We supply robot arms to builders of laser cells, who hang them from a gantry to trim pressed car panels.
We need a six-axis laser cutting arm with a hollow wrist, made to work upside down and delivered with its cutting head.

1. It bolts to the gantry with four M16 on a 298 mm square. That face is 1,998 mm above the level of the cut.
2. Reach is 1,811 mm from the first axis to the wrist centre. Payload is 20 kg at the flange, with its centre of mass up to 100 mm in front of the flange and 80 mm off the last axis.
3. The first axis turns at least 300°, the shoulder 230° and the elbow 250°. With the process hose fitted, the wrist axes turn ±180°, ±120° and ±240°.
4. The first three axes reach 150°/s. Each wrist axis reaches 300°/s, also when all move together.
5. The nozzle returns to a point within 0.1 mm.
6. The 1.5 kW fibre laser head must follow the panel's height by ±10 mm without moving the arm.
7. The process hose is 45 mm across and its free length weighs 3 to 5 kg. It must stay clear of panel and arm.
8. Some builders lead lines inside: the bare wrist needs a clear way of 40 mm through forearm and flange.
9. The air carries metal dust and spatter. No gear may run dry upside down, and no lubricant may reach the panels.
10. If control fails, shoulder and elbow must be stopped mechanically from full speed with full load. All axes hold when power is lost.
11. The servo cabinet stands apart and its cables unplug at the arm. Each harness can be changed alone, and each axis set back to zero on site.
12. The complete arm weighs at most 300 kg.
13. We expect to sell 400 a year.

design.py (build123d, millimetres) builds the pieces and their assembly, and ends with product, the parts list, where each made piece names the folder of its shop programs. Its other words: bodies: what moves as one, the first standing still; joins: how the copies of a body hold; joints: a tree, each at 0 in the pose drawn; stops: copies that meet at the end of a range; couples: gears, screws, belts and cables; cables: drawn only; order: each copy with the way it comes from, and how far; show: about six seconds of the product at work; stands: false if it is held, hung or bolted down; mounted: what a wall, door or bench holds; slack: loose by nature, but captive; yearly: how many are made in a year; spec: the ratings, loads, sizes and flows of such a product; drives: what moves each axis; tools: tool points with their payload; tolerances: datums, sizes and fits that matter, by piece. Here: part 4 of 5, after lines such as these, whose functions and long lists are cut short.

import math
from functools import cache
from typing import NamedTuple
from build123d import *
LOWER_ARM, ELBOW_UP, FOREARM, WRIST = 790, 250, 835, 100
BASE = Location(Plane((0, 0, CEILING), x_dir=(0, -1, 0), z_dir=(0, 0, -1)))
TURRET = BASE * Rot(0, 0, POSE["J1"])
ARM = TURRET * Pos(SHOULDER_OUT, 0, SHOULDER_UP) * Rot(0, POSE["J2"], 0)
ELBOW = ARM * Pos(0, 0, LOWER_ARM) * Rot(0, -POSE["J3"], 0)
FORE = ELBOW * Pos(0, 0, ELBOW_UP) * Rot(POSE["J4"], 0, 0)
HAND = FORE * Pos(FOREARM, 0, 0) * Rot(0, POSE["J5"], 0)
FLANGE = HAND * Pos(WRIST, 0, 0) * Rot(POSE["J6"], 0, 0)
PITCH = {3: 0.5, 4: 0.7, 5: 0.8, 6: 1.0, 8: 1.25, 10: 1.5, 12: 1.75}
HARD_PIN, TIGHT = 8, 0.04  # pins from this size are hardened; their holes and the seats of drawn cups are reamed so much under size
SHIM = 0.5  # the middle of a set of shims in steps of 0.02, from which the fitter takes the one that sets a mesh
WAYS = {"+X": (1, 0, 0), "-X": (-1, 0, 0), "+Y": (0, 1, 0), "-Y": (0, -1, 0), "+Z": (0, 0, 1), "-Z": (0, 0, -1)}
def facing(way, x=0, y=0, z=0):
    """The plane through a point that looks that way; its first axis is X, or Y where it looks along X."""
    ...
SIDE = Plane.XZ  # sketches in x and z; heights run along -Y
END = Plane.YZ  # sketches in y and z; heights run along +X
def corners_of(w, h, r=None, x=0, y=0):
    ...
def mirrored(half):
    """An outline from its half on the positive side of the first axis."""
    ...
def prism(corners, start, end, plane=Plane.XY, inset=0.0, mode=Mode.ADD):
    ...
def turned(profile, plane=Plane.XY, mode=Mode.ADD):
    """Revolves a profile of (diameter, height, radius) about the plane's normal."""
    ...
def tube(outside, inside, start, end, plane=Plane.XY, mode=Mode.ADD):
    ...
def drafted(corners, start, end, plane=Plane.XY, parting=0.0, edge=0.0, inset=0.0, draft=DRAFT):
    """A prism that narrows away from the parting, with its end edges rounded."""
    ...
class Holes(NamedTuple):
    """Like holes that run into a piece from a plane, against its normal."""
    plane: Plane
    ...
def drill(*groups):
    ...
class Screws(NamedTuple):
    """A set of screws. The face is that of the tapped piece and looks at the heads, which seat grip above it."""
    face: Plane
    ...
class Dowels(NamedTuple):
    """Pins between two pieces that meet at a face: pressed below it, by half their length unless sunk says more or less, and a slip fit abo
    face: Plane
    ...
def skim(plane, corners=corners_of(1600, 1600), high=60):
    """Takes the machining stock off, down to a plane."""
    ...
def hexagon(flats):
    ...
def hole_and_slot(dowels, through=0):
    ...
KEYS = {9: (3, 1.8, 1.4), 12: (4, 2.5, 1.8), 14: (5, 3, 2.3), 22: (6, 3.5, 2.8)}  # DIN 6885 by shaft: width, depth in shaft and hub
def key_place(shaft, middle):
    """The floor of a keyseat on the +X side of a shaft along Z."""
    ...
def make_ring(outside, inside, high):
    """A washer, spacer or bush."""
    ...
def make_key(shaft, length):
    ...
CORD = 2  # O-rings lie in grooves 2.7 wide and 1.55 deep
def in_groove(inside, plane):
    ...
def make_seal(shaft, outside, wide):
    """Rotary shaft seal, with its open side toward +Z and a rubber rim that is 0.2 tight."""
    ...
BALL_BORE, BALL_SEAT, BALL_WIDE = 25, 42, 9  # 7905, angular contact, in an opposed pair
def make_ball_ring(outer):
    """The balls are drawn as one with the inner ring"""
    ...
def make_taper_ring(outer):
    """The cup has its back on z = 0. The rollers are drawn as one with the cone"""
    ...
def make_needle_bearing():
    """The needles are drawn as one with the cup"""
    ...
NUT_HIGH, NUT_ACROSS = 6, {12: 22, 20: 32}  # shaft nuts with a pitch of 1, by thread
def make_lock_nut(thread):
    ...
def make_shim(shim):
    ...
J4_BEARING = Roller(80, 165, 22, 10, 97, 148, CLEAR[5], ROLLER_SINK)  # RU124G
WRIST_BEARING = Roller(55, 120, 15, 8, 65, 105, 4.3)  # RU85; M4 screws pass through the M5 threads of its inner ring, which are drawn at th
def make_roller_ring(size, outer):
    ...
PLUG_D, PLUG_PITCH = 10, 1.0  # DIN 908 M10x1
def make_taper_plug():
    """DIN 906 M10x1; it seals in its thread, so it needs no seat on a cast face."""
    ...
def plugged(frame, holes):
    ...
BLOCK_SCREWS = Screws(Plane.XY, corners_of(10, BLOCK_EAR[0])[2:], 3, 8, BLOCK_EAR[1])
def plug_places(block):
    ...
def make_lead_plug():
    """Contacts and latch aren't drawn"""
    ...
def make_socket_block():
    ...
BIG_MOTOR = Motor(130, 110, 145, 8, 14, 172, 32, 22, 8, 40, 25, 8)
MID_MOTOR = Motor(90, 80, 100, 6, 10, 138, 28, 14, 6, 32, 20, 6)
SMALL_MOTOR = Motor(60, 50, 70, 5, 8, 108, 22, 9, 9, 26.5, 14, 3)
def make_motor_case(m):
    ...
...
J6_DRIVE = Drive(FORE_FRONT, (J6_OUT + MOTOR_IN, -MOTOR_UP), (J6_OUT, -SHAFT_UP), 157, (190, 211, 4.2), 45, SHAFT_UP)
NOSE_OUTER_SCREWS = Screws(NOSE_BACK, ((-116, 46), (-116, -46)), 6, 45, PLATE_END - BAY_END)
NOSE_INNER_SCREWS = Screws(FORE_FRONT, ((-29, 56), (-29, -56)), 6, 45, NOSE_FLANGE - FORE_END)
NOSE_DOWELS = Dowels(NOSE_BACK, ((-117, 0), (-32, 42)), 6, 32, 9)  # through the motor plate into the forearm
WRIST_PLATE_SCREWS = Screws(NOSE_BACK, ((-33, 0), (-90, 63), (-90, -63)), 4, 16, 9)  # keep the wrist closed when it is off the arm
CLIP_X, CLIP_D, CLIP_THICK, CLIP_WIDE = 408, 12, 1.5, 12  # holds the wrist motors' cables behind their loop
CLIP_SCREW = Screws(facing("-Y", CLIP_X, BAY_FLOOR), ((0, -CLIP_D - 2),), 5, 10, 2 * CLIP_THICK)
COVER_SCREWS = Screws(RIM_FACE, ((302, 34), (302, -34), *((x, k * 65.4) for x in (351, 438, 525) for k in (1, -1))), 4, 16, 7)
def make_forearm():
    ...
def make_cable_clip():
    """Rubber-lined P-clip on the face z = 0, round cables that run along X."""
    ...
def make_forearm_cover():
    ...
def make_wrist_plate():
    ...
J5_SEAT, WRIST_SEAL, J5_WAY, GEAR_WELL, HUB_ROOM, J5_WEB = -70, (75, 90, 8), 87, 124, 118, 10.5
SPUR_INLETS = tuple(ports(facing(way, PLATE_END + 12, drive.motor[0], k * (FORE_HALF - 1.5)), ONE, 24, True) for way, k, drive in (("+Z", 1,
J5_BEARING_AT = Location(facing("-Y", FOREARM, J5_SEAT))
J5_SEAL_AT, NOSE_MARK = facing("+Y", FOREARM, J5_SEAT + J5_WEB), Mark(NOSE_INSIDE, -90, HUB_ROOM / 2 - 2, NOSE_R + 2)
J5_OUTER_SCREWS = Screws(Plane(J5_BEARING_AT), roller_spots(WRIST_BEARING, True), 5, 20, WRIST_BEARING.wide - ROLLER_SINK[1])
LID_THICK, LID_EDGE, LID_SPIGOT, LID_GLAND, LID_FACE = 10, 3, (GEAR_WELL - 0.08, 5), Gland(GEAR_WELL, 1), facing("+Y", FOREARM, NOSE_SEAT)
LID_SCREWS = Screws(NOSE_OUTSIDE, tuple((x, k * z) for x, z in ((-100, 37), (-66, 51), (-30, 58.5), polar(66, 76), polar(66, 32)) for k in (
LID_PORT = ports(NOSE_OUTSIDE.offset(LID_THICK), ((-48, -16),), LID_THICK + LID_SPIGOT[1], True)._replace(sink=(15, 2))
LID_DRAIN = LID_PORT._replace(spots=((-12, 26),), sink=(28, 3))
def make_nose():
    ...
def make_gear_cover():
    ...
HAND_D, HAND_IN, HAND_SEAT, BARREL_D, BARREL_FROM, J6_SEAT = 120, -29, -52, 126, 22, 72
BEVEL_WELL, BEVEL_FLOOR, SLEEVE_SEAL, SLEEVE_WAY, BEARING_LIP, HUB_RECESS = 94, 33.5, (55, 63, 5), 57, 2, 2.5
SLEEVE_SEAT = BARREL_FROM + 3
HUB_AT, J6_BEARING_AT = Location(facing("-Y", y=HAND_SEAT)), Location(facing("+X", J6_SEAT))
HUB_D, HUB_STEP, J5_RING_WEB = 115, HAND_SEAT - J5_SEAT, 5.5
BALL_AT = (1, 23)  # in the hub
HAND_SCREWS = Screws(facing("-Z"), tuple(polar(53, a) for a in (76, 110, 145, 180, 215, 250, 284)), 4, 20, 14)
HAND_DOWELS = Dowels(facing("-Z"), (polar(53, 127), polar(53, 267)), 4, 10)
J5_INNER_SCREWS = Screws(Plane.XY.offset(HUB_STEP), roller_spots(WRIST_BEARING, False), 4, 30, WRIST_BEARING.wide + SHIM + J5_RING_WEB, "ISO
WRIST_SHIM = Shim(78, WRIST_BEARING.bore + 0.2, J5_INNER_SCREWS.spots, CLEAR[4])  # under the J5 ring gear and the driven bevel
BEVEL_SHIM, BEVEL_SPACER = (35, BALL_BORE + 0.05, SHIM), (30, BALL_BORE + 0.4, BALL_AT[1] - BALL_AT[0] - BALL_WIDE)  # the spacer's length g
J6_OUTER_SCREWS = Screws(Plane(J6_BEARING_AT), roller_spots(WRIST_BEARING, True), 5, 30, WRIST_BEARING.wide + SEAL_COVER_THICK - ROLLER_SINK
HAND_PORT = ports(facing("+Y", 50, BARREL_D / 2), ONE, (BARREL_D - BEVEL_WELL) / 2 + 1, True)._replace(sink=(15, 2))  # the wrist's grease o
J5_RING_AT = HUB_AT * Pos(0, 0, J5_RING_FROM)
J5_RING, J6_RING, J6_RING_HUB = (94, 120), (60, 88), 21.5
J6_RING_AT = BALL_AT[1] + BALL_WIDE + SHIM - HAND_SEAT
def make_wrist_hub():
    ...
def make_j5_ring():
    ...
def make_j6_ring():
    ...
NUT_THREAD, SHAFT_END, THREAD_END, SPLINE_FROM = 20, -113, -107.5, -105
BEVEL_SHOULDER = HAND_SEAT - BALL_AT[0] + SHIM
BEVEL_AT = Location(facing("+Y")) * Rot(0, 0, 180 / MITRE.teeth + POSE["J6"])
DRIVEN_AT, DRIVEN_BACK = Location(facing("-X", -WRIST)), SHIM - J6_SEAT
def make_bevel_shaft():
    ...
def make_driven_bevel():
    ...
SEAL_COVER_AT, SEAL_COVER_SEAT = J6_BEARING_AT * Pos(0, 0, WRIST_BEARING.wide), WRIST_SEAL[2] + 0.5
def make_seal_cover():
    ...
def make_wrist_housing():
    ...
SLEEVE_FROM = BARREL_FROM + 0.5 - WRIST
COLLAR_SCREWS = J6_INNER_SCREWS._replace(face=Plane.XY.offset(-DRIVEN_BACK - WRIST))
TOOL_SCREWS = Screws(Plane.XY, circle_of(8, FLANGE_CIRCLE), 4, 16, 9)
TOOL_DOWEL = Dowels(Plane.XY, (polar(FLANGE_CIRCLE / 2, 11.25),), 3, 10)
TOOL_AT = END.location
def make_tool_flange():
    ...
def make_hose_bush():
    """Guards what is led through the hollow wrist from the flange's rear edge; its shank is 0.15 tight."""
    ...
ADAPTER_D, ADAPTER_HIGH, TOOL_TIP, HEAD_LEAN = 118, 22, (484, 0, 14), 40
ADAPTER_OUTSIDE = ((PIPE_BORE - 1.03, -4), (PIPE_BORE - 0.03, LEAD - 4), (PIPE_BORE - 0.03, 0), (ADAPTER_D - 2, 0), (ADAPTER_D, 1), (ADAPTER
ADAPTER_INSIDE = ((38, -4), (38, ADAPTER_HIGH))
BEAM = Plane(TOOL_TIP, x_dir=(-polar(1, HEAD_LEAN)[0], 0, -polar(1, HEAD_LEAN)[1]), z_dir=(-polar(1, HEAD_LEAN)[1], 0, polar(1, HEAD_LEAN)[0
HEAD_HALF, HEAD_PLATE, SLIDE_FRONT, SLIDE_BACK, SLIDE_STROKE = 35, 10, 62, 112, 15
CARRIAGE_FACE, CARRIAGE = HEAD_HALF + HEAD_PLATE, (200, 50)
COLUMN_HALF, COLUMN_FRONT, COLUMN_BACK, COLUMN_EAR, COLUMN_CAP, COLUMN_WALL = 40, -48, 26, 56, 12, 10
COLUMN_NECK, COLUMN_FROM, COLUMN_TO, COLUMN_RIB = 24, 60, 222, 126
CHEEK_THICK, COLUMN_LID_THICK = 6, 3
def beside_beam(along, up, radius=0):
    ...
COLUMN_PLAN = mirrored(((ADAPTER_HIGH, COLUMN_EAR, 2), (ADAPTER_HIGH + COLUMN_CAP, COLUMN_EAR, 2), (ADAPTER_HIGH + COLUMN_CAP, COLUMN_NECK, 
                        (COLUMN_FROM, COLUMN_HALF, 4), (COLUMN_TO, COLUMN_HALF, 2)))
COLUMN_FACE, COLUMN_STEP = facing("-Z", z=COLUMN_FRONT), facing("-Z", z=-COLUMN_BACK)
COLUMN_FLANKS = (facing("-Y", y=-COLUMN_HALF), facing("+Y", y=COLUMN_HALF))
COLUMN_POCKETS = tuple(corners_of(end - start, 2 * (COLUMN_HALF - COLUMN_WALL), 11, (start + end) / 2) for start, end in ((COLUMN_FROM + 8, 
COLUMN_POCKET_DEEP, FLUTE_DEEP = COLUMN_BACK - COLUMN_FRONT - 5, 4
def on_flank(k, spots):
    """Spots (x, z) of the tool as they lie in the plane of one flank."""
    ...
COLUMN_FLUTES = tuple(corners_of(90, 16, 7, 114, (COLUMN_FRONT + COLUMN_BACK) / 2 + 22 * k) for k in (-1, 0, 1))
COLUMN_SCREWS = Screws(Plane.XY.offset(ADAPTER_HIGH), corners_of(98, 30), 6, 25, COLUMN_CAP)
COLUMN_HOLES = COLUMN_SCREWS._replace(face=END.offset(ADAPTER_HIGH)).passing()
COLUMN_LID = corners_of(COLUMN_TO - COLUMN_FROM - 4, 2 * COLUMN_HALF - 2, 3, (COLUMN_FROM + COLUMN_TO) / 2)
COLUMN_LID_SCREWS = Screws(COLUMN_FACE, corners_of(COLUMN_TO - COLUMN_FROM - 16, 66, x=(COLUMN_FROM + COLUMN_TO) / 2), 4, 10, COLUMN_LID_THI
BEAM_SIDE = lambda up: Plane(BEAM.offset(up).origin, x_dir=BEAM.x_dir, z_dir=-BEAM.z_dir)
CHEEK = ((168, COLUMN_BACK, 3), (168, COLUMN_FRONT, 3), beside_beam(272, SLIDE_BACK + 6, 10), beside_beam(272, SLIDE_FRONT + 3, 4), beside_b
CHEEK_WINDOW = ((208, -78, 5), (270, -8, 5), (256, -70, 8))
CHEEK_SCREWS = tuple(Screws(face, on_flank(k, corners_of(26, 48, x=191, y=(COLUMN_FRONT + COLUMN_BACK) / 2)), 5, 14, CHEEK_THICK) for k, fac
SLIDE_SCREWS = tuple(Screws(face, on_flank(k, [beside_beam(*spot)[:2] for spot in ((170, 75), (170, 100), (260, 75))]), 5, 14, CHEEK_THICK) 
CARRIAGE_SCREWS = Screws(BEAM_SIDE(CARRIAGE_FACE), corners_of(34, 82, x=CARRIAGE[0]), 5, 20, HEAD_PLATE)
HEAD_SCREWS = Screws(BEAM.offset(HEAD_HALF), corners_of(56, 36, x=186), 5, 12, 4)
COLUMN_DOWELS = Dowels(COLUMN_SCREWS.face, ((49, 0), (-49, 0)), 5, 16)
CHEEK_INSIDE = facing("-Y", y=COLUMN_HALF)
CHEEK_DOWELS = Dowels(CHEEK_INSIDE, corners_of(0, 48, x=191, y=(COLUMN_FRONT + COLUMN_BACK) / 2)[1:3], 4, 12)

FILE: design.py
COLUMN_PINS = ((COLUMN_DOWELS._replace(face=END.offset(ADAPTER_HIGH)), COLUMN_CAP), (CHEEK_DOWELS, COLUMN_WALL))  # and the wall that each pair goes into
SLIDE_DOWELS = Dowels(CHEEK_INSIDE, tuple(beside_beam(along, 73)[:2] for along in (186, 244)), 4, 12)
CARRIAGE_DOWELS = Dowels(BEAM.offset(CARRIAGE_FACE), ((CARRIAGE[0], 41), (CARRIAGE[0], -41)), 4, 12)
HEAD_DOWELS = Dowels(BEAM_SIDE(HEAD_HALF), tuple((x, 0) for x, _ in HEAD_SCREWS.spots[:2]), 4, 12)
HEAD_PLATE_SIDE = corners_of(84, 96, 6, 188)
BRACKET_AT, BRACKET_THICK, CONDUIT_AT, CONDUIT_THREAD = 92, 4, -106, 40
BRACKET_SEAT = COLUMN_FRONT - COLUMN_LID_THICK
BRACKET = Fold(SIDE, ((COLUMN_RIB + 12, BRACKET_SEAT), (BRACKET_AT, BRACKET_SEAT), (BRACKET_AT, CONDUIT_AT - 29)), BRACKET_THICK, -28, 28)
BRACKET_SCREWS = Screws(COLUMN_FACE, ((COLUMN_RIB, 16), (COLUMN_RIB, -16)), 5, 16, COLUMN_LID_THICK + BRACKET_THICK)
CONDUIT_FACE = facing("-X", BRACKET_AT, 0, CONDUIT_AT)
BRACKET_HOLES = (BRACKET_SCREWS.passing(bottom=COLUMN_LID_THICK), Holes(CONDUIT_FACE, ONE, CONDUIT_THREAD + 0.5, BRACKET_THICK, through=True))

COLUMN_LID_HOLES = (COLUMN_LID_SCREWS.passing(), BRACKET_SCREWS.passing(COLUMN_LID_THICK))
CHEEK_HOLES = (CHEEK_SCREWS[1].passing(), SLIDE_SCREWS[1].passing())
CHEEK_PIN_HOLES = CHEEK_DOWELS._replace(spots=CHEEK_DOWELS.spots + SLIDE_DOWELS.spots).below(CHEEK_THICK)
ADAPTER_HOLES = (TOOL_SCREWS.passing(ADAPTER_HIGH), COLUMN_SCREWS.tapped(), TOOL_DOWEL.above(), COLUMN_DOWELS.below())


def make_tool_adapter():
    with BuildPart() as part:
        lathe(ADAPTER_OUTSIDE, ADAPTER_INSIDE)
        drill(*ADAPTER_HOLES)
    return part.part


def make_tool_column():
    with BuildPart() as part:
        prism(COLUMN_PLAN, COLUMN_FRONT, COLUMN_BACK)
        skim(COLUMN_STEP, corners_of(2 * COLUMN_FROM, 200))
        for pocket in COLUMN_POCKETS:
            prism(pocket, -COLUMN_POCKET_DEEP, 0, COLUMN_FACE, mode=Mode.SUBTRACT)
        for k, face in enumerate(COLUMN_FLANKS):
            for flute in COLUMN_FLUTES:
                prism(on_flank(k, flute), -FLUTE_DEEP, 0, face, mode=Mode.SUBTRACT)
            drill(CHEEK_SCREWS[k].tapped(COLUMN_WALL + 2))
        drill(COLUMN_HOLES, COLUMN_LID_SCREWS.tapped(), BRACKET_SCREWS.tapped())
        for dowels, wall in COLUMN_PINS:
            hole_and_slot(dowels, wall)
    return part.part


def make_column_lid():
    with BuildPart() as part:
        prism(COLUMN_LID, 0, COLUMN_LID_THICK, COLUMN_FACE)
        drill(*COLUMN_LID_HOLES)
    return part.part


@cache
def make_slide_cheek():
    """As it lies on the +Y flank."""
    with BuildPart() as part:
        prism(CHEEK, -CHEEK_THICK, 0, CHEEK_INSIDE)
        prism(CHEEK_WINDOW, -CHEEK_THICK, 0, CHEEK_INSIDE, mode=Mode.SUBTRACT)
        drill(*CHEEK_HOLES, CHEEK_PIN_HOLES)
    return part.part


def make_head_plate():
    with BuildPart() as part:
        prism(HEAD_PLATE_SIDE, 0, HEAD_PLATE)
        drill(*head_plate_holes())
    return part.part


def head_plate_holes():
    pins = CARRIAGE_DOWELS._replace(face=Plane.XY.offset(HEAD_PLATE), spots=CARRIAGE_DOWELS.spots + HEAD_DOWELS.spots).below(HEAD_PLATE)
    return HEAD_SCREWS._replace(face=Plane.XY).passing(HEAD_PLATE), CARRIAGE_SCREWS._replace(face=facing("-Z", z=HEAD_PLATE)).passing().reversed(), pins


def make_hose_bracket():
    with BuildPart() as part:
        folded(BRACKET)
        drill(*BRACKET_HOLES)
    return part.part


def make_conduit_fitting():
    with BuildPart() as part:
        lathe(((CONDUIT_THREAD, -12), (CONDUIT_THREAD, 0), (56, 0), (56, 26, 3), (50, 34)), ((32, -12), (32, 34)))
    return part.part


def make_conduit_nut():
    with BuildPart() as part:
        prism(hexagon(46), 0, 6)
        tube(CONDUIT_THREAD, 0, 0, 6, mode=Mode.SUBTRACT)
    return part.part


def along_beam(up=0):
    return Plane(BEAM.offset(up).origin, x_dir=BEAM.y_dir, z_dir=BEAM.x_dir)


def slide_way(long, gap, mode=Mode.ADD):
    """The tee that the carriage runs in."""
    prism(corners_of(long, 16 + 2 * gap, x=CARRIAGE[0]), 61, 72, BEAM, mode=mode)
    prism(corners_of(long, 30 + 2 * gap, x=CARRIAGE[0]), 70 - gap, 81 + gap, BEAM, mode=mode)


SLIDE_SPAN, COUPLING_END = (152, 274), 304
SLIDE_MOTOR, MOTOR_END, ENCODER_END = (58, 91), 384, 412  # its square, and how far its axis lies from the beam
MOTOR_PLUGS, MOTOR_PLUG_Y = ((326, 18), (360, 14)), SLIDE_MOTOR[0] / 2 + 16  # place and diameter: power with brake, and encoder


def make_slide_body():
    """Guide and ball screw in a closed housing, with the coupling's case at its upper end."""
    (start, end), (square, up) = SLIDE_SPAN, SLIDE_MOTOR
    with BuildPart() as part:
        prism(corners_of(2 * COLUMN_HALF, SLIDE_BACK - SLIDE_FRONT, 2, y=(SLIDE_FRONT + SLIDE_BACK) / 2), start, end, along_beam())
        prism(corners_of(2 * COLUMN_HALF - 4, square + 4, 5), end, COUPLING_END, along_beam(up))
        slide_way(CARRIAGE[1] + 2 * SLIDE_STROKE, 0.03, Mode.SUBTRACT)
        drill(*(screws.tapped() for screws in SLIDE_SCREWS))
        hole_and_slot(SLIDE_DOWELS)
    return part.part


def make_slide_motor():
    square, up = SLIDE_MOTOR
    with BuildPart() as part:
        prism(corners_of(square, square, 4), COUPLING_END, COUPLING_END + 8, along_beam(up))
        prism(mirrored(((-square / 2, square / 2 - 7), (7 - square / 2, square / 2), (square / 2 - 7, square / 2), (square / 2, square / 2 - 7))), COUPLING_END + 8, MOTOR_END, along_beam(up))
        for along, d in MOTOR_PLUGS:
            side = Plane(BEAM.from_local_coords((along, 0, up)), x_dir=BEAM.x_dir, z_dir=BEAM.y_dir)
            turned([(0, square / 2), (d + 3, square / 2), (d + 3, square / 2 + 4), (d, square / 2 + 4), (d, MOTOR_PLUG_Y, 2), (0, MOTOR_PLUG_Y)], side)
    return part.part


def make_slide_encoder():
    square, up = SLIDE_MOTOR
    with BuildPart() as part:
        turned([(0, MOTOR_END), (square - 2, MOTOR_END), (square - 4, ENCODER_END, 7), (32, ENCODER_END), (32, ENCODER_END - 1), (0, ENCODER_END - 1)], along_beam(up))
    return part.part


def make_carriage():
    with BuildPart() as part:
        prism(corners_of(CARRIAGE[1], 96, 3, CARRIAGE[0]), CARRIAGE_FACE, SLIDE_FRONT - 0.05, BEAM)
        slide_way(CARRIAGE[1], 0)
        drill(CARRIAGE_SCREWS.tapped())
        hole_and_slot(CARRIAGE_DOWELS)
    return part.part


NOZZLE_LONG, LENS_BLOCK, HEAD_TOP, HEAD_WIDE, HEAD_FRONT = 14, (88, 138), 229, 62, -31
COLLIMATOR, FIBRE_END = (64, 311), 462  # diameter and upper end
GAS_INLET, SENSOR_SOCKET, WATER_INLETS = (164, HEAD_WIDE / 2 + 14, 4), (246, 0, HEAD_FRONT - 10), ((252, 40, 12), (252, 30, 29))  # where their lines end


def make_nozzle():
    with BuildPart() as part:
        turned([(2, 0), (4, 0), (14, NOZZLE_LONG - 4), (14, NOZZLE_LONG), (2, NOZZLE_LONG)], along_beam())
    return part.part


def make_head_body():
    """From the nozzle up: sensor cone and its ring nut, the block with the lower cover glass and the centring screws, and the body with the focus lens."""
    start, end = LENS_BLOCK
    front = lambda along, y=0: Plane(BEAM.from_local_coords((along, y, 0)), x_dir=BEAM.x_dir, z_dir=-BEAM.z_dir)
    flank = lambda along, up, k: Plane(BEAM.from_local_coords((along, 0, up)), x_dir=BEAM.x_dir, z_dir=BEAM.y_dir * k)
    with BuildPart() as part:
        turned([(0, NOZZLE_LONG), (14, NOZZLE_LONG), (17, 24), (20, 24), (21, 32), (34, 68), (42, 68), (42, 76), (50, 76), (62, start), (0, start)], along_beam())
        add(drafted(corners_of(72, 72, 16, y=-1), start, end, along_beam(), parting=end - 8, edge=4))
        prism(corners_of(HEAD_WIDE, HEAD_HALF - HEAD_FRONT, 5, y=(HEAD_HALF + HEAD_FRONT) / 2), end, HEAD_TOP, along_beam())
        for along, proud in ((start + 30, 40), (end + 20, 35)):  # drawers of the two cover glasses, each with two thumb screws
            prism(corners_of(16, 46, 3), 0, proud, front(along))
            for y in (-16, 16):
                tube(8, 0, proud, proud + 5, front(along, y))
        prism(corners_of(30, 26, 4), -HEAD_FRONT - 2, -HEAD_FRONT + 1, front(HEAD_TOP - 38), mode=Mode.SUBTRACT)  # window of the focus scale
        for k in (1, -1):
            turned([(0, 30), (14, 30), (14, 42, 1), (0, 42)], flank(start + 22, -1, k))  # centring screws
            prism(corners_of(40, 40, 6), HEAD_WIDE / 2 - 1, HEAD_WIDE / 2 + 2, flank(HEAD_TOP - 26, 2, k))  # cooling plates
        gas = flank(GAS_INLET[0], GAS_INLET[2], 1)
        prism(hexagon(15), 0, HEAD_WIDE / 2 + 7, gas)
        tube(13, 0, 0, GAS_INLET[1], gas)
        prism(corners_of(22, 18, 3, y=SENSOR_SOCKET[2] + 2), HEAD_TOP - 18, HEAD_TOP, along_beam())
        tube(10, 0, HEAD_TOP, SENSOR_SOCKET[0], along_beam(SENSOR_SOCKET[2]))
        tube(2, 0, 0, start, along_beam(), Mode.SUBTRACT)
        drill(HEAD_SCREWS.tapped())
        hole_and_slot(HEAD_DOWELS)
    return part.part


def make_collimator():
    """Water-cooled collimator, with the bayonet socket and the plug of the fibre."""
    d, end = COLLIMATOR
    with BuildPart() as part:
        turned([(0, HEAD_TOP), (d - 10, HEAD_TOP), (d - 10, HEAD_TOP + 6), (d, HEAD_TOP + 6), (d, end - 22), (d - 3, end - 21), (d - 3, end - 19), (d, end - 18), (d, end, 3), (36, end), (36, end + 12),
                (44, end + 12, 1), (44, end + 30, 2), (32, end + 30), (32, end + 84, 2), (26, end + 88), (26, FIBRE_END - 26, 2), (16, FIBRE_END - 18), (13, FIBRE_END), (0, FIBRE_END)], along_beam())
        for along, y, up in WATER_INLETS:  # elbows
            out = Plane(BEAM.from_local_coords((along - 9, 0, 0)), x_dir=BEAM.x_dir, z_dir=BEAM.y_dir * y + BEAM.z_dir * up)
            prism(corners_of(11, 11, 2), 0, math.hypot(y, up) + 5.5, out)
            tube(9, 0, along - 9, along, Plane(along_beam().location * Pos(y, up)))
    return part.part


# ================================================================ places of the bought parts
J1_WHEEL_AT = TURRET * Rot(0, 0, J1_MOTOR_ANGLE) * J1_AT
J1_ROTOR_AT = TURRET * J1_MOTOR_AT * Rot(0, 0, 180 / J1_PINION.teeth)
BIG_MOTORS_AT, BIG_ROTORS_AT = (TURRET * J1_MOTOR_AT, TURRET * J2_MOTOR_AT), (J1_ROTOR_AT, TURRET * J2_MOTOR_AT)
WRIST_DRIVES = ((ELBOW, J4_DRIVE), (FORE, J5_DRIVE), (FORE, J6_DRIVE))
SMALL_MOTORS_AT, SMALL_ROTORS_AT, SHAFTS_AT = ([frame * getattr(drive, place) for frame, drive in WRIST_DRIVES] for place in ("motor_at", "rotor_at", "shaft_at"))
FLIP = Rot(180, 0, 0)
TAPERS_AT = [shaft * place for shaft in SHAFTS_AT for place in (Pos(0, 0, CUPS_TO) * FLIP, Pos(0, 0, CUPS_FROM))]
BRACKET_ON_PANEL, POST_ON_TURRET = BASE * BASE_ANCHOR_AT, TURRET * CABLE_POST_AT
BLOCKS_AT = (*(POST_ON_TURRET * place for place in POST_BLOCKS), ELBOW * SEAL_PLATE_AT.location * WRIST_BLOCK)
EARTHS = ((BASE, EARTH_SCREW), (BASE, BASE_EARTH), *((POST_ON_TURRET, screws) for screws in POST_EARTHS), (ARM, ARM_EARTH))
TAPER_PLUGS = ((BASE, J1_OUTLET), *((FORE, holes) for holes in SPUR_INLETS))
BEVEL_BALLS_AT = [HAND * HUB_AT * Pos(0, 0, z) for z in BALL_AT]
BATTERY_BOX_AT = BASE * PANEL_FACE.location * Pos(*BATTERY_AT)


def spread(frame, plane, spots, piece):
    return [frame * plane.location * Pos(u, v) * piece for u, v in spots]


def discs_in(r, place):
    low, high = r.discs
    return [place * Pos(0, 0, z + 0.5) * make_reducer_disc(r) for z in (low, (low + high) / 2)]


def cranks_in(r, place):
    return spread(place, Plane.XY, r.crank_spots, make_reducer_crank(r))


def each(places, piece):
    return [place * piece for place in places]


if __name__ == "__main__":
    assembly = Compound(children=[
        BASE * make_base(),  # Base-1
        BASE * TUBE_SCREWS.face.location * make_cable_tube(),  # Cable tube-1
        BASE * TUBE_GLAND.filled(TUBE_SCREWS.face),  # Cable tube O-ring-1
        *TUBE_SCREWS.fitted(BASE),  # Cable tube screw
        *BLANK_SCREW.fitted(BASE),  # Blanking screw
        BASE * make_connector_panel(),  # Connector panel-1
        BASE * PANEL_FACE.location * Pos(*POWER_AT) * make_socket(),  # Socket-1
        *SOCKET_SCREWS.fitted(BASE),  # Socket screw
        BASE * PANEL_FACE.location * Pos(*SIGNAL_AT) * make_signal_socket(),  # Signal socket-1
        *SIGNAL_SCREWS.fitted(BASE),  # Signal socket screw
        *[frame * screws.face.location * make_ring(*EARTH_WASHER) for frame, screws in EARTHS],  # Earth washer
        *[frame * screws.face.offset(EARTH_WASHER[2]).location * make_earth_terminal() for frame, screws in EARTHS],  # Earth terminal
        *[screw for frame, screws in EARTHS if screws.length == EARTH_SCREW.length for screw in screws.fitted(frame)],  # Earth screw
        *BASE_EARTH.fitted(BASE),  # Base earth screw
        *ARM_EARTH.fitted(ARM),  # Arm earth screw
        BRACKET_ON_PANEL * make_cable_bracket(),  # Cable bracket-1
        *ANCHOR_SCREWS.fitted(BRACKET_ON_PANEL),  # Cable bracket screw
        POST_ON_TURRET * make_cable_post(),  # Cable post-1
        *POST_SCREWS.fitted(POST_ON_TURRET),  # Cable post screw
        *each((BRACKET_ON_PANEL * Pos(0, 0, BASE_TIE), POST_ON_TURRET * Pos(0, 0, UPPER_TIE)), make_cable_tie()),  # Cable tie
        *each(BLOCKS_AT, make_socket_block()),  # Socket block
        *[place * make_lead_plug() for block in BLOCKS_AT for place in plug_places(block)],  # Lead plug
        *[screw for block in BLOCKS_AT for screw in BLOCK_SCREWS.fitted(block)],  # Socket block screw
        BATTERY_BOX_AT * make_battery_box(),  # Battery box-1
        *BATTERY_SCREWS.fitted(BASE),  # Battery box screw
        *[BATTERY_BOX_AT * Pos((k - 1.5) * CELL_PITCH, 0, 3.5 + CELL_D / 2) * Rot(90 + 180 * k, 0, 0) * Pos(0, 0, -CELL_LONG / 2) * make_cell() for k in range(4)],  # Cell
        BATTERY_BOX_AT * make_battery_lid(),  # Battery lid-1
        *BOX_LID_SCREWS.fitted(BATTERY_BOX_AT),  # Battery lid screw
        BASE * PANEL_FACE.offset(-PANEL_THICK).location * Pos(*BATTERY_LEAD.spots[0]) * FLIP * make_grommet(),  # Grommet-1
        *spread(BASE, PANEL_INSIDE, POSTS.spots, make_post()),  # Board standoff
        BASE * BOARD_AT.location * make_battery_board(),  # Battery board-1
        *BOARD_SCREWS.fitted(BASE),  # Board screw
        *PANEL_SCREWS.fitted(BASE),  # Panel screw
        BASE * J1_AT * in_groove(J1_REDUCER.output_ring, Plane.XY.offset(J1_REDUCER.face)),  # J1 output O-ring-1
        BASE * J1_AT * make_reducer_output(J1_REDUCER),  # J1 reducer output-1
        *discs_in(J1_REDUCER, BASE * J1_AT),  # J1 reducer disc
        *cranks_in(J1_REDUCER, BASE * J1_AT),  # J1 reducer crank
        TURRET * J1_AT * make_reducer_case(J1_REDUCER),  # J1 reducer case-1
        J1_WHEEL_AT * make_reducer_sleeve(J1_REDUCER),  # J1 reducer input-1
        *J1_OUTPUT_SCREWS.fitted(BASE),  # J1 output screw
        J1_WHEEL_AT * CENTRE_SCREWS.face.location * make_centre_wheel(),  # Centre wheel-1
        *CENTRE_SCREWS.fitted(J1_WHEEL_AT),  # Centre wheel screw
        TURRET * J1_AT * in_groove(J1_REDUCER.case_ring, facing("-Z")),  # J1 case O-ring-1
        TURRET * make_turret(),  # Turret-1
        TURRET * Pos(0, 0, GEAR_ROOM_TO + J1_SEAL[2] + 1) * FLIP * make_seal(*J1_SEAL),  # J1 seal-1
        *J1_CASE_SCREWS.fitted(TURRET),  # J1 case screw
        *each(BIG_MOTORS_AT, make_motor_case(BIG_MOTOR)),  # Large motor case
        *each(BIG_MOTORS_AT, make_motor_stator(BIG_MOTOR)),  # Large motor stator
        *each(BIG_MOTORS_AT, make_motor_brake(BIG_MOTOR)),  # Large motor brake
        *each(BIG_MOTORS_AT, make_motor_encoder(BIG_MOTOR)),  # Large motor encoder
        *each(BIG_ROTORS_AT, make_motor_rotor(BIG_MOTOR)),  # Large motor rotor
        *each(BIG_ROTORS_AT, motor_key(BIG_MOTOR)),  # Large motor key
        *each(BIG_MOTORS_AT, in_groove(BIG_MOTOR.ring, Plane.XY)),  # Large motor O-ring
        J1_ROTOR_AT * Pos(0, 0, BIG_MOTOR.shoulder) * make_pinion(BIG_PINION),  # J1 pinion-1
        J1_ROTOR_AT * BIG_END_SCREW.face.offset(BIG_END_SCREW.grip - BIG_WASHER[2]).location * make_ring(*BIG_WASHER),  # J1 pinion washer-1
        *BIG_END_SCREW.fitted(J1_ROTOR_AT),  # J1 pinion screw with thread lock
        *J1_MOTOR_SCREWS.fitted(TURRET),  # J1 motor screw
        ARM * make_lower_arm(),  # Lower arm-1
        ARM * J2_ON_ARM * in_groove(J2_REDUCER.output_ring, Plane.XY.offset(J2_REDUCER.face)),  # J2 output O-ring-1
        ARM * J2_ON_ARM * make_reducer_output(J2_REDUCER),  # J2 reducer output-1
        *discs_in(J2_REDUCER, ARM * J2_ON_ARM),  # J2 reducer disc
        *cranks_in(J2_REDUCER, ARM * J2_ON_ARM),  # J2 reducer crank
        TURRET * J2_AT * make_reducer_case(J2_REDUCER),  # J2 reducer case-1
        TURRET * J2_AT * make_reducer_input(J2_REDUCER, BIG_MOTOR, -TURRET_SEAT),  # J2 reducer input-1
        *J2_OUTPUT_SCREWS.fitted(ARM),  # J2 output screw
        *J2_DOWELS.fitted(ARM),  # J2 output dowel
        TURRET * J2_AT * in_groove(J2_REDUCER.case_ring, facing("-Z")),  # J2 case O-ring-1
        *J2_CASE_SCREWS.fitted(TURRET),  # J2 case screw
        *J2_MOTOR_SCREWS.fitted(TURRET),  # J2 motor screw
        ARM * J3_ON_ARM * in_groove(J3_REDUCER.output_ring, Plane.XY.offset(J3_REDUCER.face)),  # J3 output O-ring-1
        ARM * J3_ON_ARM * make_reducer_output(J3_REDUCER),  # J3 reducer output-1
        *discs_in(J3_REDUCER, ARM * J3_ON_ARM),  # J3 reducer disc
        *cranks_in(J3_REDUCER, ARM * J3_ON_ARM),  # J3 reducer crank
        ELBOW * J3_AT * make_reducer_case(J3_REDUCER),  # J3 reducer case-1
        ELBOW * J3_AT * make_reducer_input(J3_REDUCER, MID_MOTOR, J3_MOTOR_BEHIND),  # J3 reducer input-1
        *J3_OUTPUT_SCREWS.fitted(ARM),  # J3 output screw
        *J3_DOWELS.fitted(ARM),  # J3 output dowel
        ELBOW * J3_AT * in_groove(J3_REDUCER.case_ring, facing("-Z")),  # J3 case O-ring-1
        ELBOW * make_elbow_casing(),  # Elbow casing-1
        *J3_CASE_SCREWS.fitted(ELBOW),  # J3 case screw
        ELBOW * J3_MOTOR_AT * make_motor_case(MID_MOTOR),  # J3 motor case-1
        ELBOW * J3_MOTOR_AT * make_motor_stator(MID_MOTOR),  # J3 motor stator-1
        ELBOW * J3_MOTOR_AT * make_motor_brake(MID_MOTOR),  # J3 motor brake-1
        ELBOW * J3_MOTOR_AT * make_motor_encoder(MID_MOTOR),  # J3 motor encoder-1
        ELBOW * J3_MOTOR_AT * make_motor_rotor(MID_MOTOR),  # J3 motor rotor-1
        ELBOW * J3_MOTOR_AT * motor_key(MID_MOTOR),  # J3 motor key-1
        ELBOW * J3_MOTOR_AT * in_groove(MID_MOTOR.ring, Plane.XY),  # J3 motor O-ring-1
        *J3_MOTOR_SCREWS.fitted(ELBOW),  # J3 motor screw
        ELBOW * J4_BEARING_AT * make_roller_ring(J4_BEARING, True),  # J4 bearing outer ring-1
        FORE * FORE_BACK.location * make_roller_ring(J4_BEARING, False),  # J4 bearing inner ring-1
        *J4_OUTER_SCREWS.fitted(ELBOW),  # J4 bearing screw
        ELBOW * J4_FRONT.location * FLIP * make_seal(WEAR_SLEEVE[0], *J4_SEAL[1:]),  # J4 front seal-1
        FORE * make_forearm(),  # Forearm-1
        FORE * END.offset(FORE_FROM - WEAR_SLEEVE[2]).location * make_ring(*WEAR_SLEEVE),  # Wear sleeve-1
        FORE * FORE_GLAND.filled(FORE_BACK),  # Spigot O-ring-1
        FORE * SPINDLE_AT * make_spindle(),  # Spindle-1
        FORE * SPINDLE_AT * SPINDLE_GLAND.filled(Plane.XY),  # Spigot O-ring-2
        FORE * SPINDLE_AT * Pos(0, 0, LINER_TOP - LINER[2]) * make_ring(*LINER),  # Cable liner-1
        FORE * SPINDLE_AT * Pos(0, 0, SPINDLE_FLANGE) * make_shim(J4_SHIM),  # J4 shim-1
        FORE * SPINDLE_AT * Pos(0, 0, SPINDLE_FLANGE + SHIM) * make_j4_ring(),  # J4 ring gear-1
        *J4_INNER_SCREWS.fitted(FORE),  # Spindle screw
        ELBOW * SEAL_PLATE_AT.location * make_seal_plate(),  # Seal plate-1
        ELBOW * SEAL_PLATE_AT.offset(SPINDLE_SEAL[2] + 1).location * FLIP * make_seal(*SPINDLE_SEAL),  # J4 rear seal-1
        ELBOW * SEAL_PLATE_GLAND.filled(SEAL_PLATE_AT),  # Seal plate O-ring-1
        *spread(ELBOW, SEAL_PLATE_AT.offset(SEAL_PLATE_RIM), SEAL_PLATE_SCREWS.spots, make_ring(*COPPER_RING)),  # Sealing washer
        *SEAL_PLATE_SCREWS.fitted(ELBOW),  # Seal plate screw
        ELBOW * make_rear_plate(),  # Rear plate-1
        ELBOW * J4_REAR.location * make_funnel(),  # Funnel-1
        ELBOW * J4_REAR.offset(-FUNNEL_SEAT - PIPE_LONG).location * make_guide_pipe(),  # Guide pipe-1
        *FUNNEL_SCREWS.fitted(ELBOW),  # Funnel screw
        *REAR_SCREWS.fitted(ELBOW),  # Rear plate screw
        SHAFTS_AT[0] * make_hypoid_pinion(J4_DRIVE),  # J4 hypoid pinion-1
        SHAFTS_AT[1] * make_hypoid_pinion(J5_DRIVE),  # J5 hypoid pinion-1
        SHAFTS_AT[2] * make_hypoid_pinion(J6_DRIVE),  # J6 hypoid pinion-1
        *[place * Pos(0, 0, drive.bearing) * make_needle_bearing() for place, (_, drive) in zip(SHAFTS_AT, WRIST_DRIVES)],  # Needle bearing
        *each(SHAFTS_AT, Pos(0, 0, CONES_TO) * make_ring(*PINION_SHIM)),  # Pinion shim

        *each(TAPERS_AT, make_taper_ring(True)),  # Pinion bearing outer ring
        *each(TAPERS_AT, make_taper_ring(False)),  # Pinion bearing inner ring
        *each(SHAFTS_AT, Pos(0, 0, ROOM_END) * make_adjusting_ring()),  # Adjusting ring
        *each(SHAFTS_AT, Pos(0, 0, WHEEL_END) * make_ring(*SHAFT_SPACER)),  # Short spacer
        *each(SHAFTS_AT, Pos(0, 0, PLATE_THICK) * FLIP * make_lock_nut(SHAFT_D)),  # Pinion nut
        *each(SHAFTS_AT, key_place(SHAFT_D, SHAFT_KEY_AT).location * make_key(SHAFT_D, SHAFT_KEY)),  # Wheel key
        *each(SHAFTS_AT, Pos(0, 0, PLATE_THICK) * make_pinion(SHAFT_WHEEL)),  # Spur wheel
        *each(SMALL_MOTORS_AT, make_motor_case(SMALL_MOTOR)),  # Wrist motor case
        *each(SMALL_MOTORS_AT, make_motor_stator(SMALL_MOTOR)),  # Wrist motor stator
        *each(SMALL_MOTORS_AT, make_motor_brake(SMALL_MOTOR)),  # Wrist motor brake
        *each(SMALL_MOTORS_AT, make_motor_encoder(SMALL_MOTOR)),  # Wrist motor encoder
        *each(SMALL_ROTORS_AT, make_motor_rotor(SMALL_MOTOR)),  # Wrist motor rotor
        *each(SMALL_ROTORS_AT, motor_key(SMALL_MOTOR)),  # Wrist motor key
        *each(SMALL_MOTORS_AT, in_groove(SMALL_MOTOR.ring, Plane.XY)),  # Wrist motor O-ring
        *each(SMALL_ROTORS_AT, Pos(0, 0, SMALL_MOTOR.shoulder) * make_pinion(MOTOR_PINION)),  # Spur pinion
        *each(SMALL_ROTORS_AT, SMALL_END_SCREW.face.offset(SMALL_END_SCREW.grip - SMALL_WASHER[2]).location * make_ring(*SMALL_WASHER)),  # Spur pinion washer
        *[screw for place in SMALL_ROTORS_AT for screw in SMALL_END_SCREW.fitted(place)],  # Spur pinion screw with thread lock
        *[screw for frame, drive in WRIST_DRIVES for screw in drive.screws.fitted(frame)],  # Wrist motor screw
        ELBOW * make_j4_plate(),  # J4 motor plate-1
        *J4_PLATE_DOWELS.fitted(ELBOW),  # J4 plate dowel
        *J4_PLATE_SCREWS.fitted(ELBOW),  # J4 plate screw
        FORE * make_nose(),  # Forearm nose-1
        FORE * J5_BEARING_AT * make_roller_ring(WRIST_BEARING, True),  # Wrist bearing outer ring-1
        HAND * HUB_AT * Pos(0, 0, HUB_STEP) * make_roller_ring(WRIST_BEARING, False),  # Wrist bearing inner ring-1
        HAND * J6_BEARING_AT * make_roller_ring(WRIST_BEARING, True),  # Wrist bearing outer ring-2
        FLANGE * Pos(-WRIST, 0, 0) * J6_BEARING_AT * make_roller_ring(WRIST_BEARING, False),  # Wrist bearing inner ring-2
        *J5_OUTER_SCREWS.fitted(FORE),  # J5 bearing screw
        FORE * J5_SEAL_AT.location * FLIP * make_seal(*WRIST_SEAL),  # J5 seal-1
        HAND * HUB_AT * make_wrist_hub(),  # Wrist hub-1
        *each(BEVEL_BALLS_AT, make_ball_ring(True)),  # Bevel bearing outer ring
        *each(BEVEL_BALLS_AT, make_ball_ring(False)),  # Bevel bearing inner ring
        HAND * BEVEL_AT * make_bevel_shaft(),  # Bevel shaft-1
        HAND * HUB_AT * Pos(0, 0, BALL_AT[0] + BALL_WIDE) * make_ring(*BEVEL_SPACER),  # Bevel spacer-1
        *[HAND * BEVEL_AT * Pos(0, 0, z) * make_ring(*BEVEL_SHIM) for z in (BEVEL_SHOULDER - SHIM, -J6_RING_AT)],  # Bevel shim
        *each((HAND * J5_RING_AT * Pos(0, 0, -SHIM), FLANGE * DRIVEN_AT * Pos(0, 0, -J6_SEAT)), make_shim(WRIST_SHIM)),  # Wrist shim
        HAND * make_wrist_housing(),  # Wrist housing-1
        *HAND_DOWELS.fitted(HAND * HUB_AT),  # Wrist dowel
        *HAND_SCREWS.fitted(HAND * HUB_AT),  # Wrist housing screw
        HAND * facing("+X", SLEEVE_SEAT).location * make_seal(*SLEEVE_SEAL),  # J6 seal-1
        FLANGE * TOOL_AT * make_tool_flange(),  # Tool flange-1
        FLANGE * TOOL_AT * Pos(0, 0, SLEEVE_FROM) * make_hose_bush(),  # Hose bush-1
        FLANGE * DRIVEN_AT * make_driven_bevel(),  # Driven bevel-1
        *COLLAR_SCREWS.fitted(FLANGE * TOOL_AT),  # Flange screw
        HAND * SEAL_COVER_AT * make_seal_cover(),  # Seal cover-1
        HAND * SEAL_COVER_AT * Pos(0, 0, SEAL_COVER_SEAT) * FLIP * make_seal(*WRIST_SEAL),  # Flange seal-1
        *J6_OUTER_SCREWS.fitted(HAND),  # J6 bearing screw
        HAND * J5_RING_AT * make_j5_ring(),  # J5 ring gear-1
        *J5_INNER_SCREWS.fitted(HAND * HUB_AT),  # J5 ring screw
        HAND * BEVEL_AT * Pos(0, 0, -J6_RING_AT) * FLIP * make_j6_ring(),  # J6 ring gear-1
        HAND * BEVEL_AT * Pos(0, 0, -J6_RING_AT - J6_RING_HUB) * FLIP * make_lock_nut(NUT_THREAD),  # Lock nut-1
        FORE * make_gear_cover(),  # Gear cover-1
        FORE * LID_GLAND.filled(LID_FACE),  # Gear cover O-ring-1
        *LID_SCREWS.fitted(FORE),  # Gear cover screw
        FORE * make_wrist_plate(),  # Wrist motor plate-1
        *NOSE_DOWELS.fitted(FORE),  # Nose dowel
        *WRIST_PLATE_SCREWS.fitted(FORE),  # Wrist plate screw
        *NOSE_INNER_SCREWS.fitted(FORE),  # Inner nose screw
        *NOSE_OUTER_SCREWS.fitted(FORE),  # Outer nose screw
        FORE * CLIP_SCREW.face.location * make_cable_clip(),  # Cable clip-1
        *CLIP_SCREW.fitted(FORE),  # Cable clip screw
        FORE * make_forearm_cover(),  # Forearm cover-1
        *COVER_SCREWS.fitted(FORE),  # Forearm cover screw
        *[plug for frame, groups in ((TURRET, (J1_INLET, J2_PORTS)), (ARM, ARM_PORTS), (ELBOW, (J3_PORTS, J4_PORT, J4_INLET)), (FORE, (LID_PORT, LID_DRAIN)), (HAND, [HAND_PORT])) for holes in groups for plug in plugged(frame, holes)],  # Screw plug
        *[frame * holes.plane.offset(-1).location * make_taper_plug() for frame, holes in TAPER_PLUGS],  # Taper plug
        *[ARM * screws.face.location * make_buffer("J2") for screws in LUGS[0].screws()],  # J2 buffer
        *[ARM * screws.face.location * make_buffer("J3") for screws in LUGS[1].screws()],  # J3 buffer
        *[screw for lug in LUGS for screws in lug.screws() for screw in screws.fitted(ARM)],  # Buffer screw
        ELBOW * PEG_AT * make_elbow_stop(),  # Elbow stop-1
        *spread(ELBOW, ELBOW_FACE, [HARNESS_IN], make_harness_inlet()),  # Harness inlet
        *INLET_SCREWS.fitted(ELBOW),  # Inlet screw
        ELBOW * make_cap_floor(),  # Cap floor-1
        *FLOOR_SCREWS.fitted(ELBOW),  # Cap floor screw
        ELBOW * make_elbow_cap(),  # Elbow cap-1
        *[ELBOW * port.plane.location * make_cap_plug() for port in CAP_PORTS],  # Cap plug
        *[screw for screws in CAP_SCREWS for screw in screws.fitted(ELBOW)],  # Elbow cap screw
        *spread(ARM, DUCT_SCREWS.face, DUCT_SCREWS.spots, make_ring(*DUCT_SPACER)),  # Duct spacer
        ARM * make_harness_duct(),  # Harness duct-1
        *[ARM * place * make_edge_trim() for place in TRIMS_AT],  # Edge trim
        *[ARM * Pos(0, DUCT_MIDDLE, z) * Rot(0, 0, -90) * make_duct_tie() for z in DUCT_TIES],  # Duct tie
        *spread(ARM, DUCT_HOLES.plane, DUCT_HOLES.spots, make_ring(*DUCT_WASHER)),  # Duct washer
        *DUCT_SCREWS.fitted(ARM),  # Duct screw
        TURRET * make_hood(),  # Motor hood-1
        *[screw for screws in HOOD_SCREWS for screw in screws.fitted(TURRET)],  # Hood screw
        TURRET * make_harness_guard(),  # Harness guard-1
        *GUARD_SCREWS.fitted(TURRET),  # Guard screw
        TURRET * make_outrigger(),  # Boom outrigger-1
        *OUTRIGGER_SCREWS.fitted(TURRET),  # Outrigger screw
        TURRET * make_boom(),  # Boom-1
        *spread(TURRET, BOOM_FACE.offset(BOOM_THICK), BOOM_SCREWS.spots, make_ring(20, 10.5, 2)),  # Boom washer
        *BOOM_SCREWS.fitted(TURRET),  # Boom screw
        TURRET * BALANCER_AT * make_balancer(),  # Balancer-1
        *TOOL_DOWEL.fitted(FLANGE * TOOL_AT),  # Tool dowel
        FLANGE * TOOL_AT * make_tool_adapter(),  # Tool adapter-1
        *TOOL_SCREWS.fitted(FLANGE * TOOL_AT),  # Adapter screw
        FLANGE * make_tool_column(),  # Tool column-1
        *COLUMN_SCREWS.fitted(FLANGE * TOOL_AT),  # Column screw
        *COLUMN_DOWELS.fitted(FLANGE * TOOL_AT),  # Column dowel
        *[pin for dowels in (CHEEK_DOWELS, SLIDE_DOWELS, HEAD_DOWELS, CARRIAGE_DOWELS) for pin in dowels.fitted(FLANGE)],  # Slide dowel
        FLANGE * make_column_lid(),  # Column lid-1
        *COLUMN_LID_SCREWS.fitted(FLANGE),  # Column lid screw
        *[FLANGE * Pos(0, y, 0) * make_slide_cheek() for y in (0, -2 * COLUMN_HALF - CHEEK_THICK)],  # Slide cheek
        FLANGE * make_hose_bracket(),  # Hose bracket-1
        *BRACKET_SCREWS.fitted(FLANGE),  # Bracket screw
        FLANGE * CONDUIT_FACE.location * make_conduit_fitting(),  # Conduit fitting-1
        FLANGE * CONDUIT_FACE.offset(-BRACKET_THICK).location * FLIP * make_conduit_nut(),  # Conduit nut-1
        FLANGE * make_slide_body(),  # Height slide body-1
        FLANGE * make_slide_motor(),  # Height slide motor-1
        FLANGE * make_carriage(),  # Height slide carriage-1
        FLANGE * make_slide_encoder(),  # Height slide encoder-1
        *[screw for k in (1, 0) for screws in (SLIDE_SCREWS[k], CHEEK_SCREWS[k]) for screw in screws.fitted(FLANGE)],  # Cheek screw
        FLANGE * make_head_body(),  # Cutting head-1
        FLANGE * make_nozzle(),  # Nozzle-1
        FLANGE * make_collimator(),  # Collimator-1
        FLANGE * BEAM.offset(HEAD_HALF).location * make_head_plate(),  # Head plate-1
        *HEAD_SCREWS.fitted(FLANGE),  # Head screw
        *CARRIAGE_SCREWS.fitted(FLANGE),  # Carriage screw
    ])


# ================================================================ the product
YELLOW, GREY, BLACK = "#e9cb16 paint", "#565b60 paint", "#1c1c1e paint"
A356, AL6061, CASE_STEEL, MILD_STEEL = "aluminium A356", "aluminium 6061-T6", "case-hardening steel 16MnCr5", "mild steel S235"
pieces, taken, joins = {}, {}, []
bodies = {name: [] for name in ("base", "turret", "arm", "elbow", "forearm", "wrist", "flange", "carriage", "balancer", "J1 wheel", "bevel shaft",
                                *(f"J{k} rotor" for k in range(1, 7)), *(f"J{k} shaft" for k in range(4, 7)))}


def point(frame, x=0, y=0, z=0):
    return [round(c, 3) for c in (frame * Pos(x, y, z)).position]


def toward(frame, way="+Z"):
    """A link's axis, or the normal of one of its planes, in the product's frame."""
    local = way.z_dir if isinstance(way, Plane) else Vector(WAYS.get(way, way)).normalized()
    return [round(c, 6) for c in (frame * Pos(local)).position - frame.position]


def made(name, material, finish, *threads):
    pieces[name] = {"folder": name.lower().replace(" ", "_"), "material": material, "finish": finish}
    if threads:
        pieces[name]["threads"] = list(threads)


def bought(name, article, finish=None, material=None, grams=None, threads=None):
    more = {"finish": finish, "material": material, "grams": grams, "threads": threads}
    pieces[name] = {"bought": article, **{word: value for word, value in more.items() if value}}


def thread(d, pitch, start, end, male=True):
    return [{"male": male, "d": d, "pitch": pitch, "from": [0, 0, start], "to": [0, 0, end]}]


def on(body, piece, count=1):
    """The next copies of a piece, which move with that body."""
    first = taken.get(piece, 0) + 1
    taken[piece] = first + count - 1
    copies = [f"{piece}-{k}" for k in range(first, first + count)]
    bodies[body] += copies
    return copies


def put(copies, frame=None, way="+Z", travel=60):
    return {"put": copies, **({"from": toward(frame, way), "travel": travel} if frame else {})}


def group(name, steps, frame, way, travel):
    return [{"group": name, "steps": steps}, put(["@" + name], frame, way, travel)]


def screw(body, name, screws, frame, beyond=20):
    bought(name, screws.name, "blackened steel")
    return put(on(body, name, len(screws.spots)), frame, screws.face, screws.length + beyond)


def pressed(copies, into):
    joins.extend([copy, into, "press"] for copy in copies if "inner" not in copy)
    return copies


def pin(body, name, dowels, into, frame):
    if dowels.size < HARD_PIN:
        bought(name, f"ISO2338 {dowels.size}x{dowels.length}")
    else:
        bought(name, f"hardened dowel pin ISO 8734 {dowels.size} x {dowels.length}", "steel", "steel")
    return put(pressed(on(body, name, len(dowels.spots)), into), frame, dowels.face, dowels.length)


def o_ring(body, name, inside, frame, way="+Z", travel=30):
    bought(name, f"O-ring {int(inside)} x {CORD} NBR 70", "black rubber", "rubber NBR")
    return put(on(body, name), frame, way, travel)


def seal(body, name, size, into, frame, way, kind="DIN 3760 AS"):
    bought(name, "rotary shaft seal {} {} x {} x {} FKM".format(kind, *size), "black rubber", "rubber FKM")
    return put(pressed(on(body, name), into), frame, way, 70)


def key(body, name, shaft, length, frame):
    bought(name, "parallel key DIN 6885 A {0} x {0} x {1}".format(KEYS[shaft][0], length), "steel", "steel C45")
    return put(on(body, name), frame, "+X", 10)


def plug(body, holes, frame):
    return put(on(body, "Screw plug", len(holes.spots)), frame, holes.plane, 25)


def rings(name, outer, inner):
    return on(outer, f"{name} outer ring") + on(inner, f"{name} inner ring")


def motor(name, fixed, turning):
    return [copy for part in ("case", "stator", "brake", "encoder") for copy in on(fixed, f"{name} {part}")] + on(turning, f"{name} rotor")


def reducer(joint, case, output, turning):
    name = f"{joint} reducer"
    return on(output, f"{name} output") + on(output, f"{name} disc", 2) + on(output, f"{name} crank", 3) + on(case, f"{name} case") + on(turning, f"{name} input")


made("Base", "cast iron", GREY)
made("Turret", "ductile iron", YELLOW)
for name in ("Lower arm", "Elbow casing", "Forearm", "Forearm cover", "Forearm nose", "Wrist housing"):
    made(name, A356, YELLOW)
for name in ("Motor hood", "Elbow cap"):
    made(name, "ABS", "#e9cb16 plastic")
for name, finish in (("Harness duct", YELLOW), ("Cap floor", YELLOW), ("Cable bracket", "zinc steel"), ("Cable post", "zinc steel"), ("J4 shim", "steel"), ("Wrist shim", "steel")):
    made(name, "steel DC01", finish)
for name, finish in (("Harness guard", YELLOW), ("Connector panel", GREY), ("Rear plate", GREY), ("Hose bracket", BLACK)):
    made(name, MILD_STEEL, finish)
made("Boom", "structural steel S355", BLACK)
for name in ("Centre wheel", "J1 pinion", "Spur pinion", "Spur wheel", "Driven bevel"):
    made(name, CASE_STEEL, "steel")
made("Bevel shaft", CASE_STEEL, "steel", *thread(NUT_THREAD, 1, SHAFT_END, THREAD_END))
made("Adjusting ring", "steel C45", "blackened steel", *thread(ADJUSTER_D, ADJUSTER_PITCH, 0, ADJUSTER_THREAD))
for name, finish in (("Cable tube", "blackened steel"), ("Spindle", "steel"), ("Wrist hub", "steel"), ("Tool flange", "blackened steel"), ("Seal cover", "blackened steel")):
    made(name, "steel C45", finish)
for name in ("Short spacer", "Bevel spacer"):
    made(name, "steel C45", "blackened steel")
made("Elbow stop", "alloy steel 42CrMo4", "blackened steel")
for name in ("Seal plate", "Funnel", "Guide pipe", "J4 motor plate", "Tool column", "Column lid", "Slide cheek", "Head plate"):
    made(name, AL6061, "aluminium")
for name in ("Wrist motor plate", "Gear cover"):
    made(name, AL6061, YELLOW)
for name in ("Tool adapter", "Boom outrigger"):
    made(name, AL6061, BLACK)
made("Battery board", "FR4", "green plastic")

for name, m, rating, grams in (("Large motor", BIG_MOTOR, "2.5 kW, 10 N m, 32 N m peak, up to 5000 rpm, brake 12 N m", (1900, 4300, 1500, 200, 1700)),
                               ("J3 motor", MID_MOTOR, "1 kW, 4 N m, 12 N m peak, up to 5000 rpm, brake 5 N m", (900, 2000, 700, 150, 750)),
                               ("Wrist motor", SMALL_MOTOR, "400 W, 1.3 N m, 3.9 N m peak, up to 5000 rpm, brake 1.5 N m", (320, 720, 300, 60, 300))):
    article = f"AC servo motor 200 V {rating} 90 V, absolute encoder, flange {m.square}, shaft with oil seal"
    looks = (("case", BLACK, AL6061), ("stator", "copper", "steel"), ("brake", "steel", "steel"), ("encoder", "#c4161c plastic", "PA6"), ("rotor", "steel", "steel"))
    for (part, finish, material), weight in zip(looks, grams):
        bought(f"{name} {part}", article, finish, material, weight, part == "rotor" and m.end_hole().threads())
for joint, r, rating in (("J1", J1_REDUCER, "hollow, 980 N m, ratio 35.75"), ("J2", J2_REDUCER, f"1225 N m, ratio {J2_RATIO}"), ("J3", J3_REDUCER, f"600 N m, ratio {J3_RATIO}")):
    for part in ("output", "disc", "crank", "case", "input"):
        holes = r.case_holes() if part == "case" else CENTRE_TAPS if part == "input" and r.hollow else None
        bought(f"{joint} reducer {part}", f"cycloidal reducer with main bearings and seal, {rating}", "blackened steel" if part == "case" else "steel", "steel", threads=holes and holes.threads())
for joint, drive in zip(("J4", "J5", "J6"), (J4_DRIVE, J5_DRIVE, J6_DRIVE)):
    for part in ("hypoid pinion", "ring gear"):
        bought(f"{joint} {part}", f"hypoid reducer set, lapped, ratio {drive.hypoid}, offset {drive.offset}", "steel", "steel", threads=part == "hypoid pinion" and thread(SHAFT_D, 1, SHAFT_TAIL, PLATE_THICK + 1))
for name, article in (("J4 bearing", "crossed roller bearing RU124G, sealed, 80 x 165 x 22"), ("Wrist bearing", "crossed roller bearing RU85, sealed, 55 x 120 x 15"),
                      ("Pinion bearing", "taper roller bearing 30202, 15 x 35 x 11.75"), ("Bevel bearing", "angular contact ball bearing 7905, 25 x 42 x 9")):
    for ring in ("outer", "inner"):
        bought(f"{name} {ring} ring", article, "blackened steel" if "crossed" in article else "steel", "bearing steel 100Cr6")
bought("Needle bearing", "drawn cup needle bearing HK1812, 18 x 24 x 12", "steel", "bearing steel 100Cr6", 18)
for name, (outside, inside, thick) in (("Pinion shim", PINION_SHIM), ("Bevel shim", BEVEL_SHIM)):
    bought(name, f"shim ring DIN 988 {int(inside)} x {outside} x {thick}", "steel", "steel")
bought("Socket", "heavy-duty bulkhead socket with gasket and two levers, size 16 B, keyed, 500 V, 6 contacts of 70 A, 20 of 16 A and earth", "grey plastic", "aluminium", 260)
bought("Signal socket", "circular flange socket M23 with gasket, keyed, 19 contacts, 63 V 8 A", "zinc steel", "brass", 50)
for name in ("Cable tie", "Duct tie"):
    bought(name, f"cable tie {TIE_WIDE} x 200, nylon", "black plastic", "PA6")
bought("Cable clip", f"rubber-lined P-clip {CLIP_D}, M5", "zinc steel", "steel", 8)
bought("Cable liner", "PTFE tube {:g} x {}, {} long".format(*LINER), "white plastic", "PTFE")
bought("Edge trim", f"edge protection profile for {DUCT_THICK} sheet, {TRIM_LONG} long", "black rubber", "rubber EPDM")
bought("Duct washer", "serrated lock washer DIN 6798 A 5.3", "steel", "steel")
bought("Earth washer", "serrated lock washer DIN 6798 A 4.3", "steel", "steel")
bought("Earth terminal", "ring terminal M4 for 2.5 mm2", "zinc steel", "copper")
bought("Battery box", "battery box for 4 AA cells, 6 V, with contacts", "black plastic", "ABS", threads=BOX_LID_SCREWS.tapped().threads())
bought("Battery lid", "lid for battery box", "black plastic", "ABS")
bought("Cell", "CELL AA")
bought("Grommet", "push-in grommet for a 6 hole and a 3 lead", "black rubber", "rubber NBR")
bought("Board standoff", f"hexagon standoff M3 x {POST_HIGH}, male-female", "brass", "brass", threads=thread(3, PITCH[3], 0, -PANEL_THICK) + thread(3, PITCH[3], POST_HIGH, POST_HIGH - 7, False))
bought("Screw plug", "screw plug DIN 908 M10x1, with sealing coat", "blackened steel", "steel", threads=thread(PLUG_D, PLUG_PITCH, 0, -8))
bought("Taper plug", "taper screw plug DIN906 M10x1, steel, hexagon socket 5", "blackened steel", "steel", threads=thread(PLUG_D, PLUG_PITCH, 0, -8))
for joint, size in PADS.items():
    bought(f"{joint} buffer", "polyurethane buffer pad {} x {} x {}, 90 Shore A, on a steel plate with two holes".format(*size), "black rubber", "polyurethane rubber")
for name, grams in (("Socket block", 25), ("Lead plug", 6)):
    bought(name, "connector set: block of four keyed 6-way sockets with cable grip, and their latching crimp plugs, 250 V 15 A", "black plastic", "PBT-GF30 V0", grams)
bought("J1 pinion washer", "large washer ISO 7093 M8", "steel", "steel")
bought("Spur pinion washer", "washer {} x {} x {}".format(*SMALL_WASHER), "steel", "steel")
bought("Sealing washer", "copper sealing ring DIN 7603 A 4 x 8", "copper", "copper")
bought("Wear sleeve", f"thin stainless wear sleeve for a {J4_SEAL[0]} shaft, with a ground track for the seal", "steel", "stainless steel")
bought("Boom washer", "ISO7089 M10")
for name, d in (("Lock nut", NUT_THREAD), ("Pinion nut", SHAFT_D)):
    bought(name, f"self-locking shaft nut M{d}x1", "steel", "steel", threads=thread(d, 1, 0, NUT_HIGH, False))
bought("Duct spacer", "spacer sleeve {} x {} x {}".format(*DUCT_SPACER), "aluminium", "aluminium")
bought("Cap plug", f"push-in blanking plug for a {CAP_PORTS[0].d} hole", "white plastic", "rubber EPDM")
bought("Hose bush", f"flanged push-in bush for a {PIPE_BORE} bore", "white plastic", "POM")
bought("Harness inlet", "90 degree flange elbow for conduit, with strain relief", "black plastic", "PA6")
bought("Balancer", "spring balancer 3 to 5 kg, 1.5 m of rope, swivel safety hook", "#f59a1e paint", "steel", 1900)
bought("Conduit fitting", "conduit fitting M40x1.5", "black plastic", "PA6", threads=thread(CONDUIT_THREAD, 1.5, 0, -12))
bought("Conduit nut", "gland nut M40x1.5", "black plastic", "PA6", threads=thread(CONDUIT_THREAD, 1.5, 0, 6, False))
for part, finish, grams, holes in (("body", BLACK, 1000, SLIDE_SCREWS), ("motor", "#8b8f93 paint", 650, ()), ("encoder", BLACK, 60, ()), ("carriage", "aluminium", 280, [CARRIAGE_SCREWS])):
    bought(f"Height slide {part}", f"ball screw slide, stroke {2 * SLIDE_STROKE}, lead 5, with 200 V 100 W servo motor, brake and absolute encoder", finish, "aluminium", grams,
           [hole for screws in holes for hole in screws.tapped().threads()])
for name, finish, material, grams in (("Cutting head", BLACK, "aluminium", 1500), ("Collimator", "aluminium", "aluminium", 800), ("Nozzle", "copper", "copper", 10)):
    bought(name, "fibre laser cutting head 1.5 kW with capacitive height sensor", finish, material, grams, name == "Cutting head" and HEAD_SCREWS.tapped().threads())
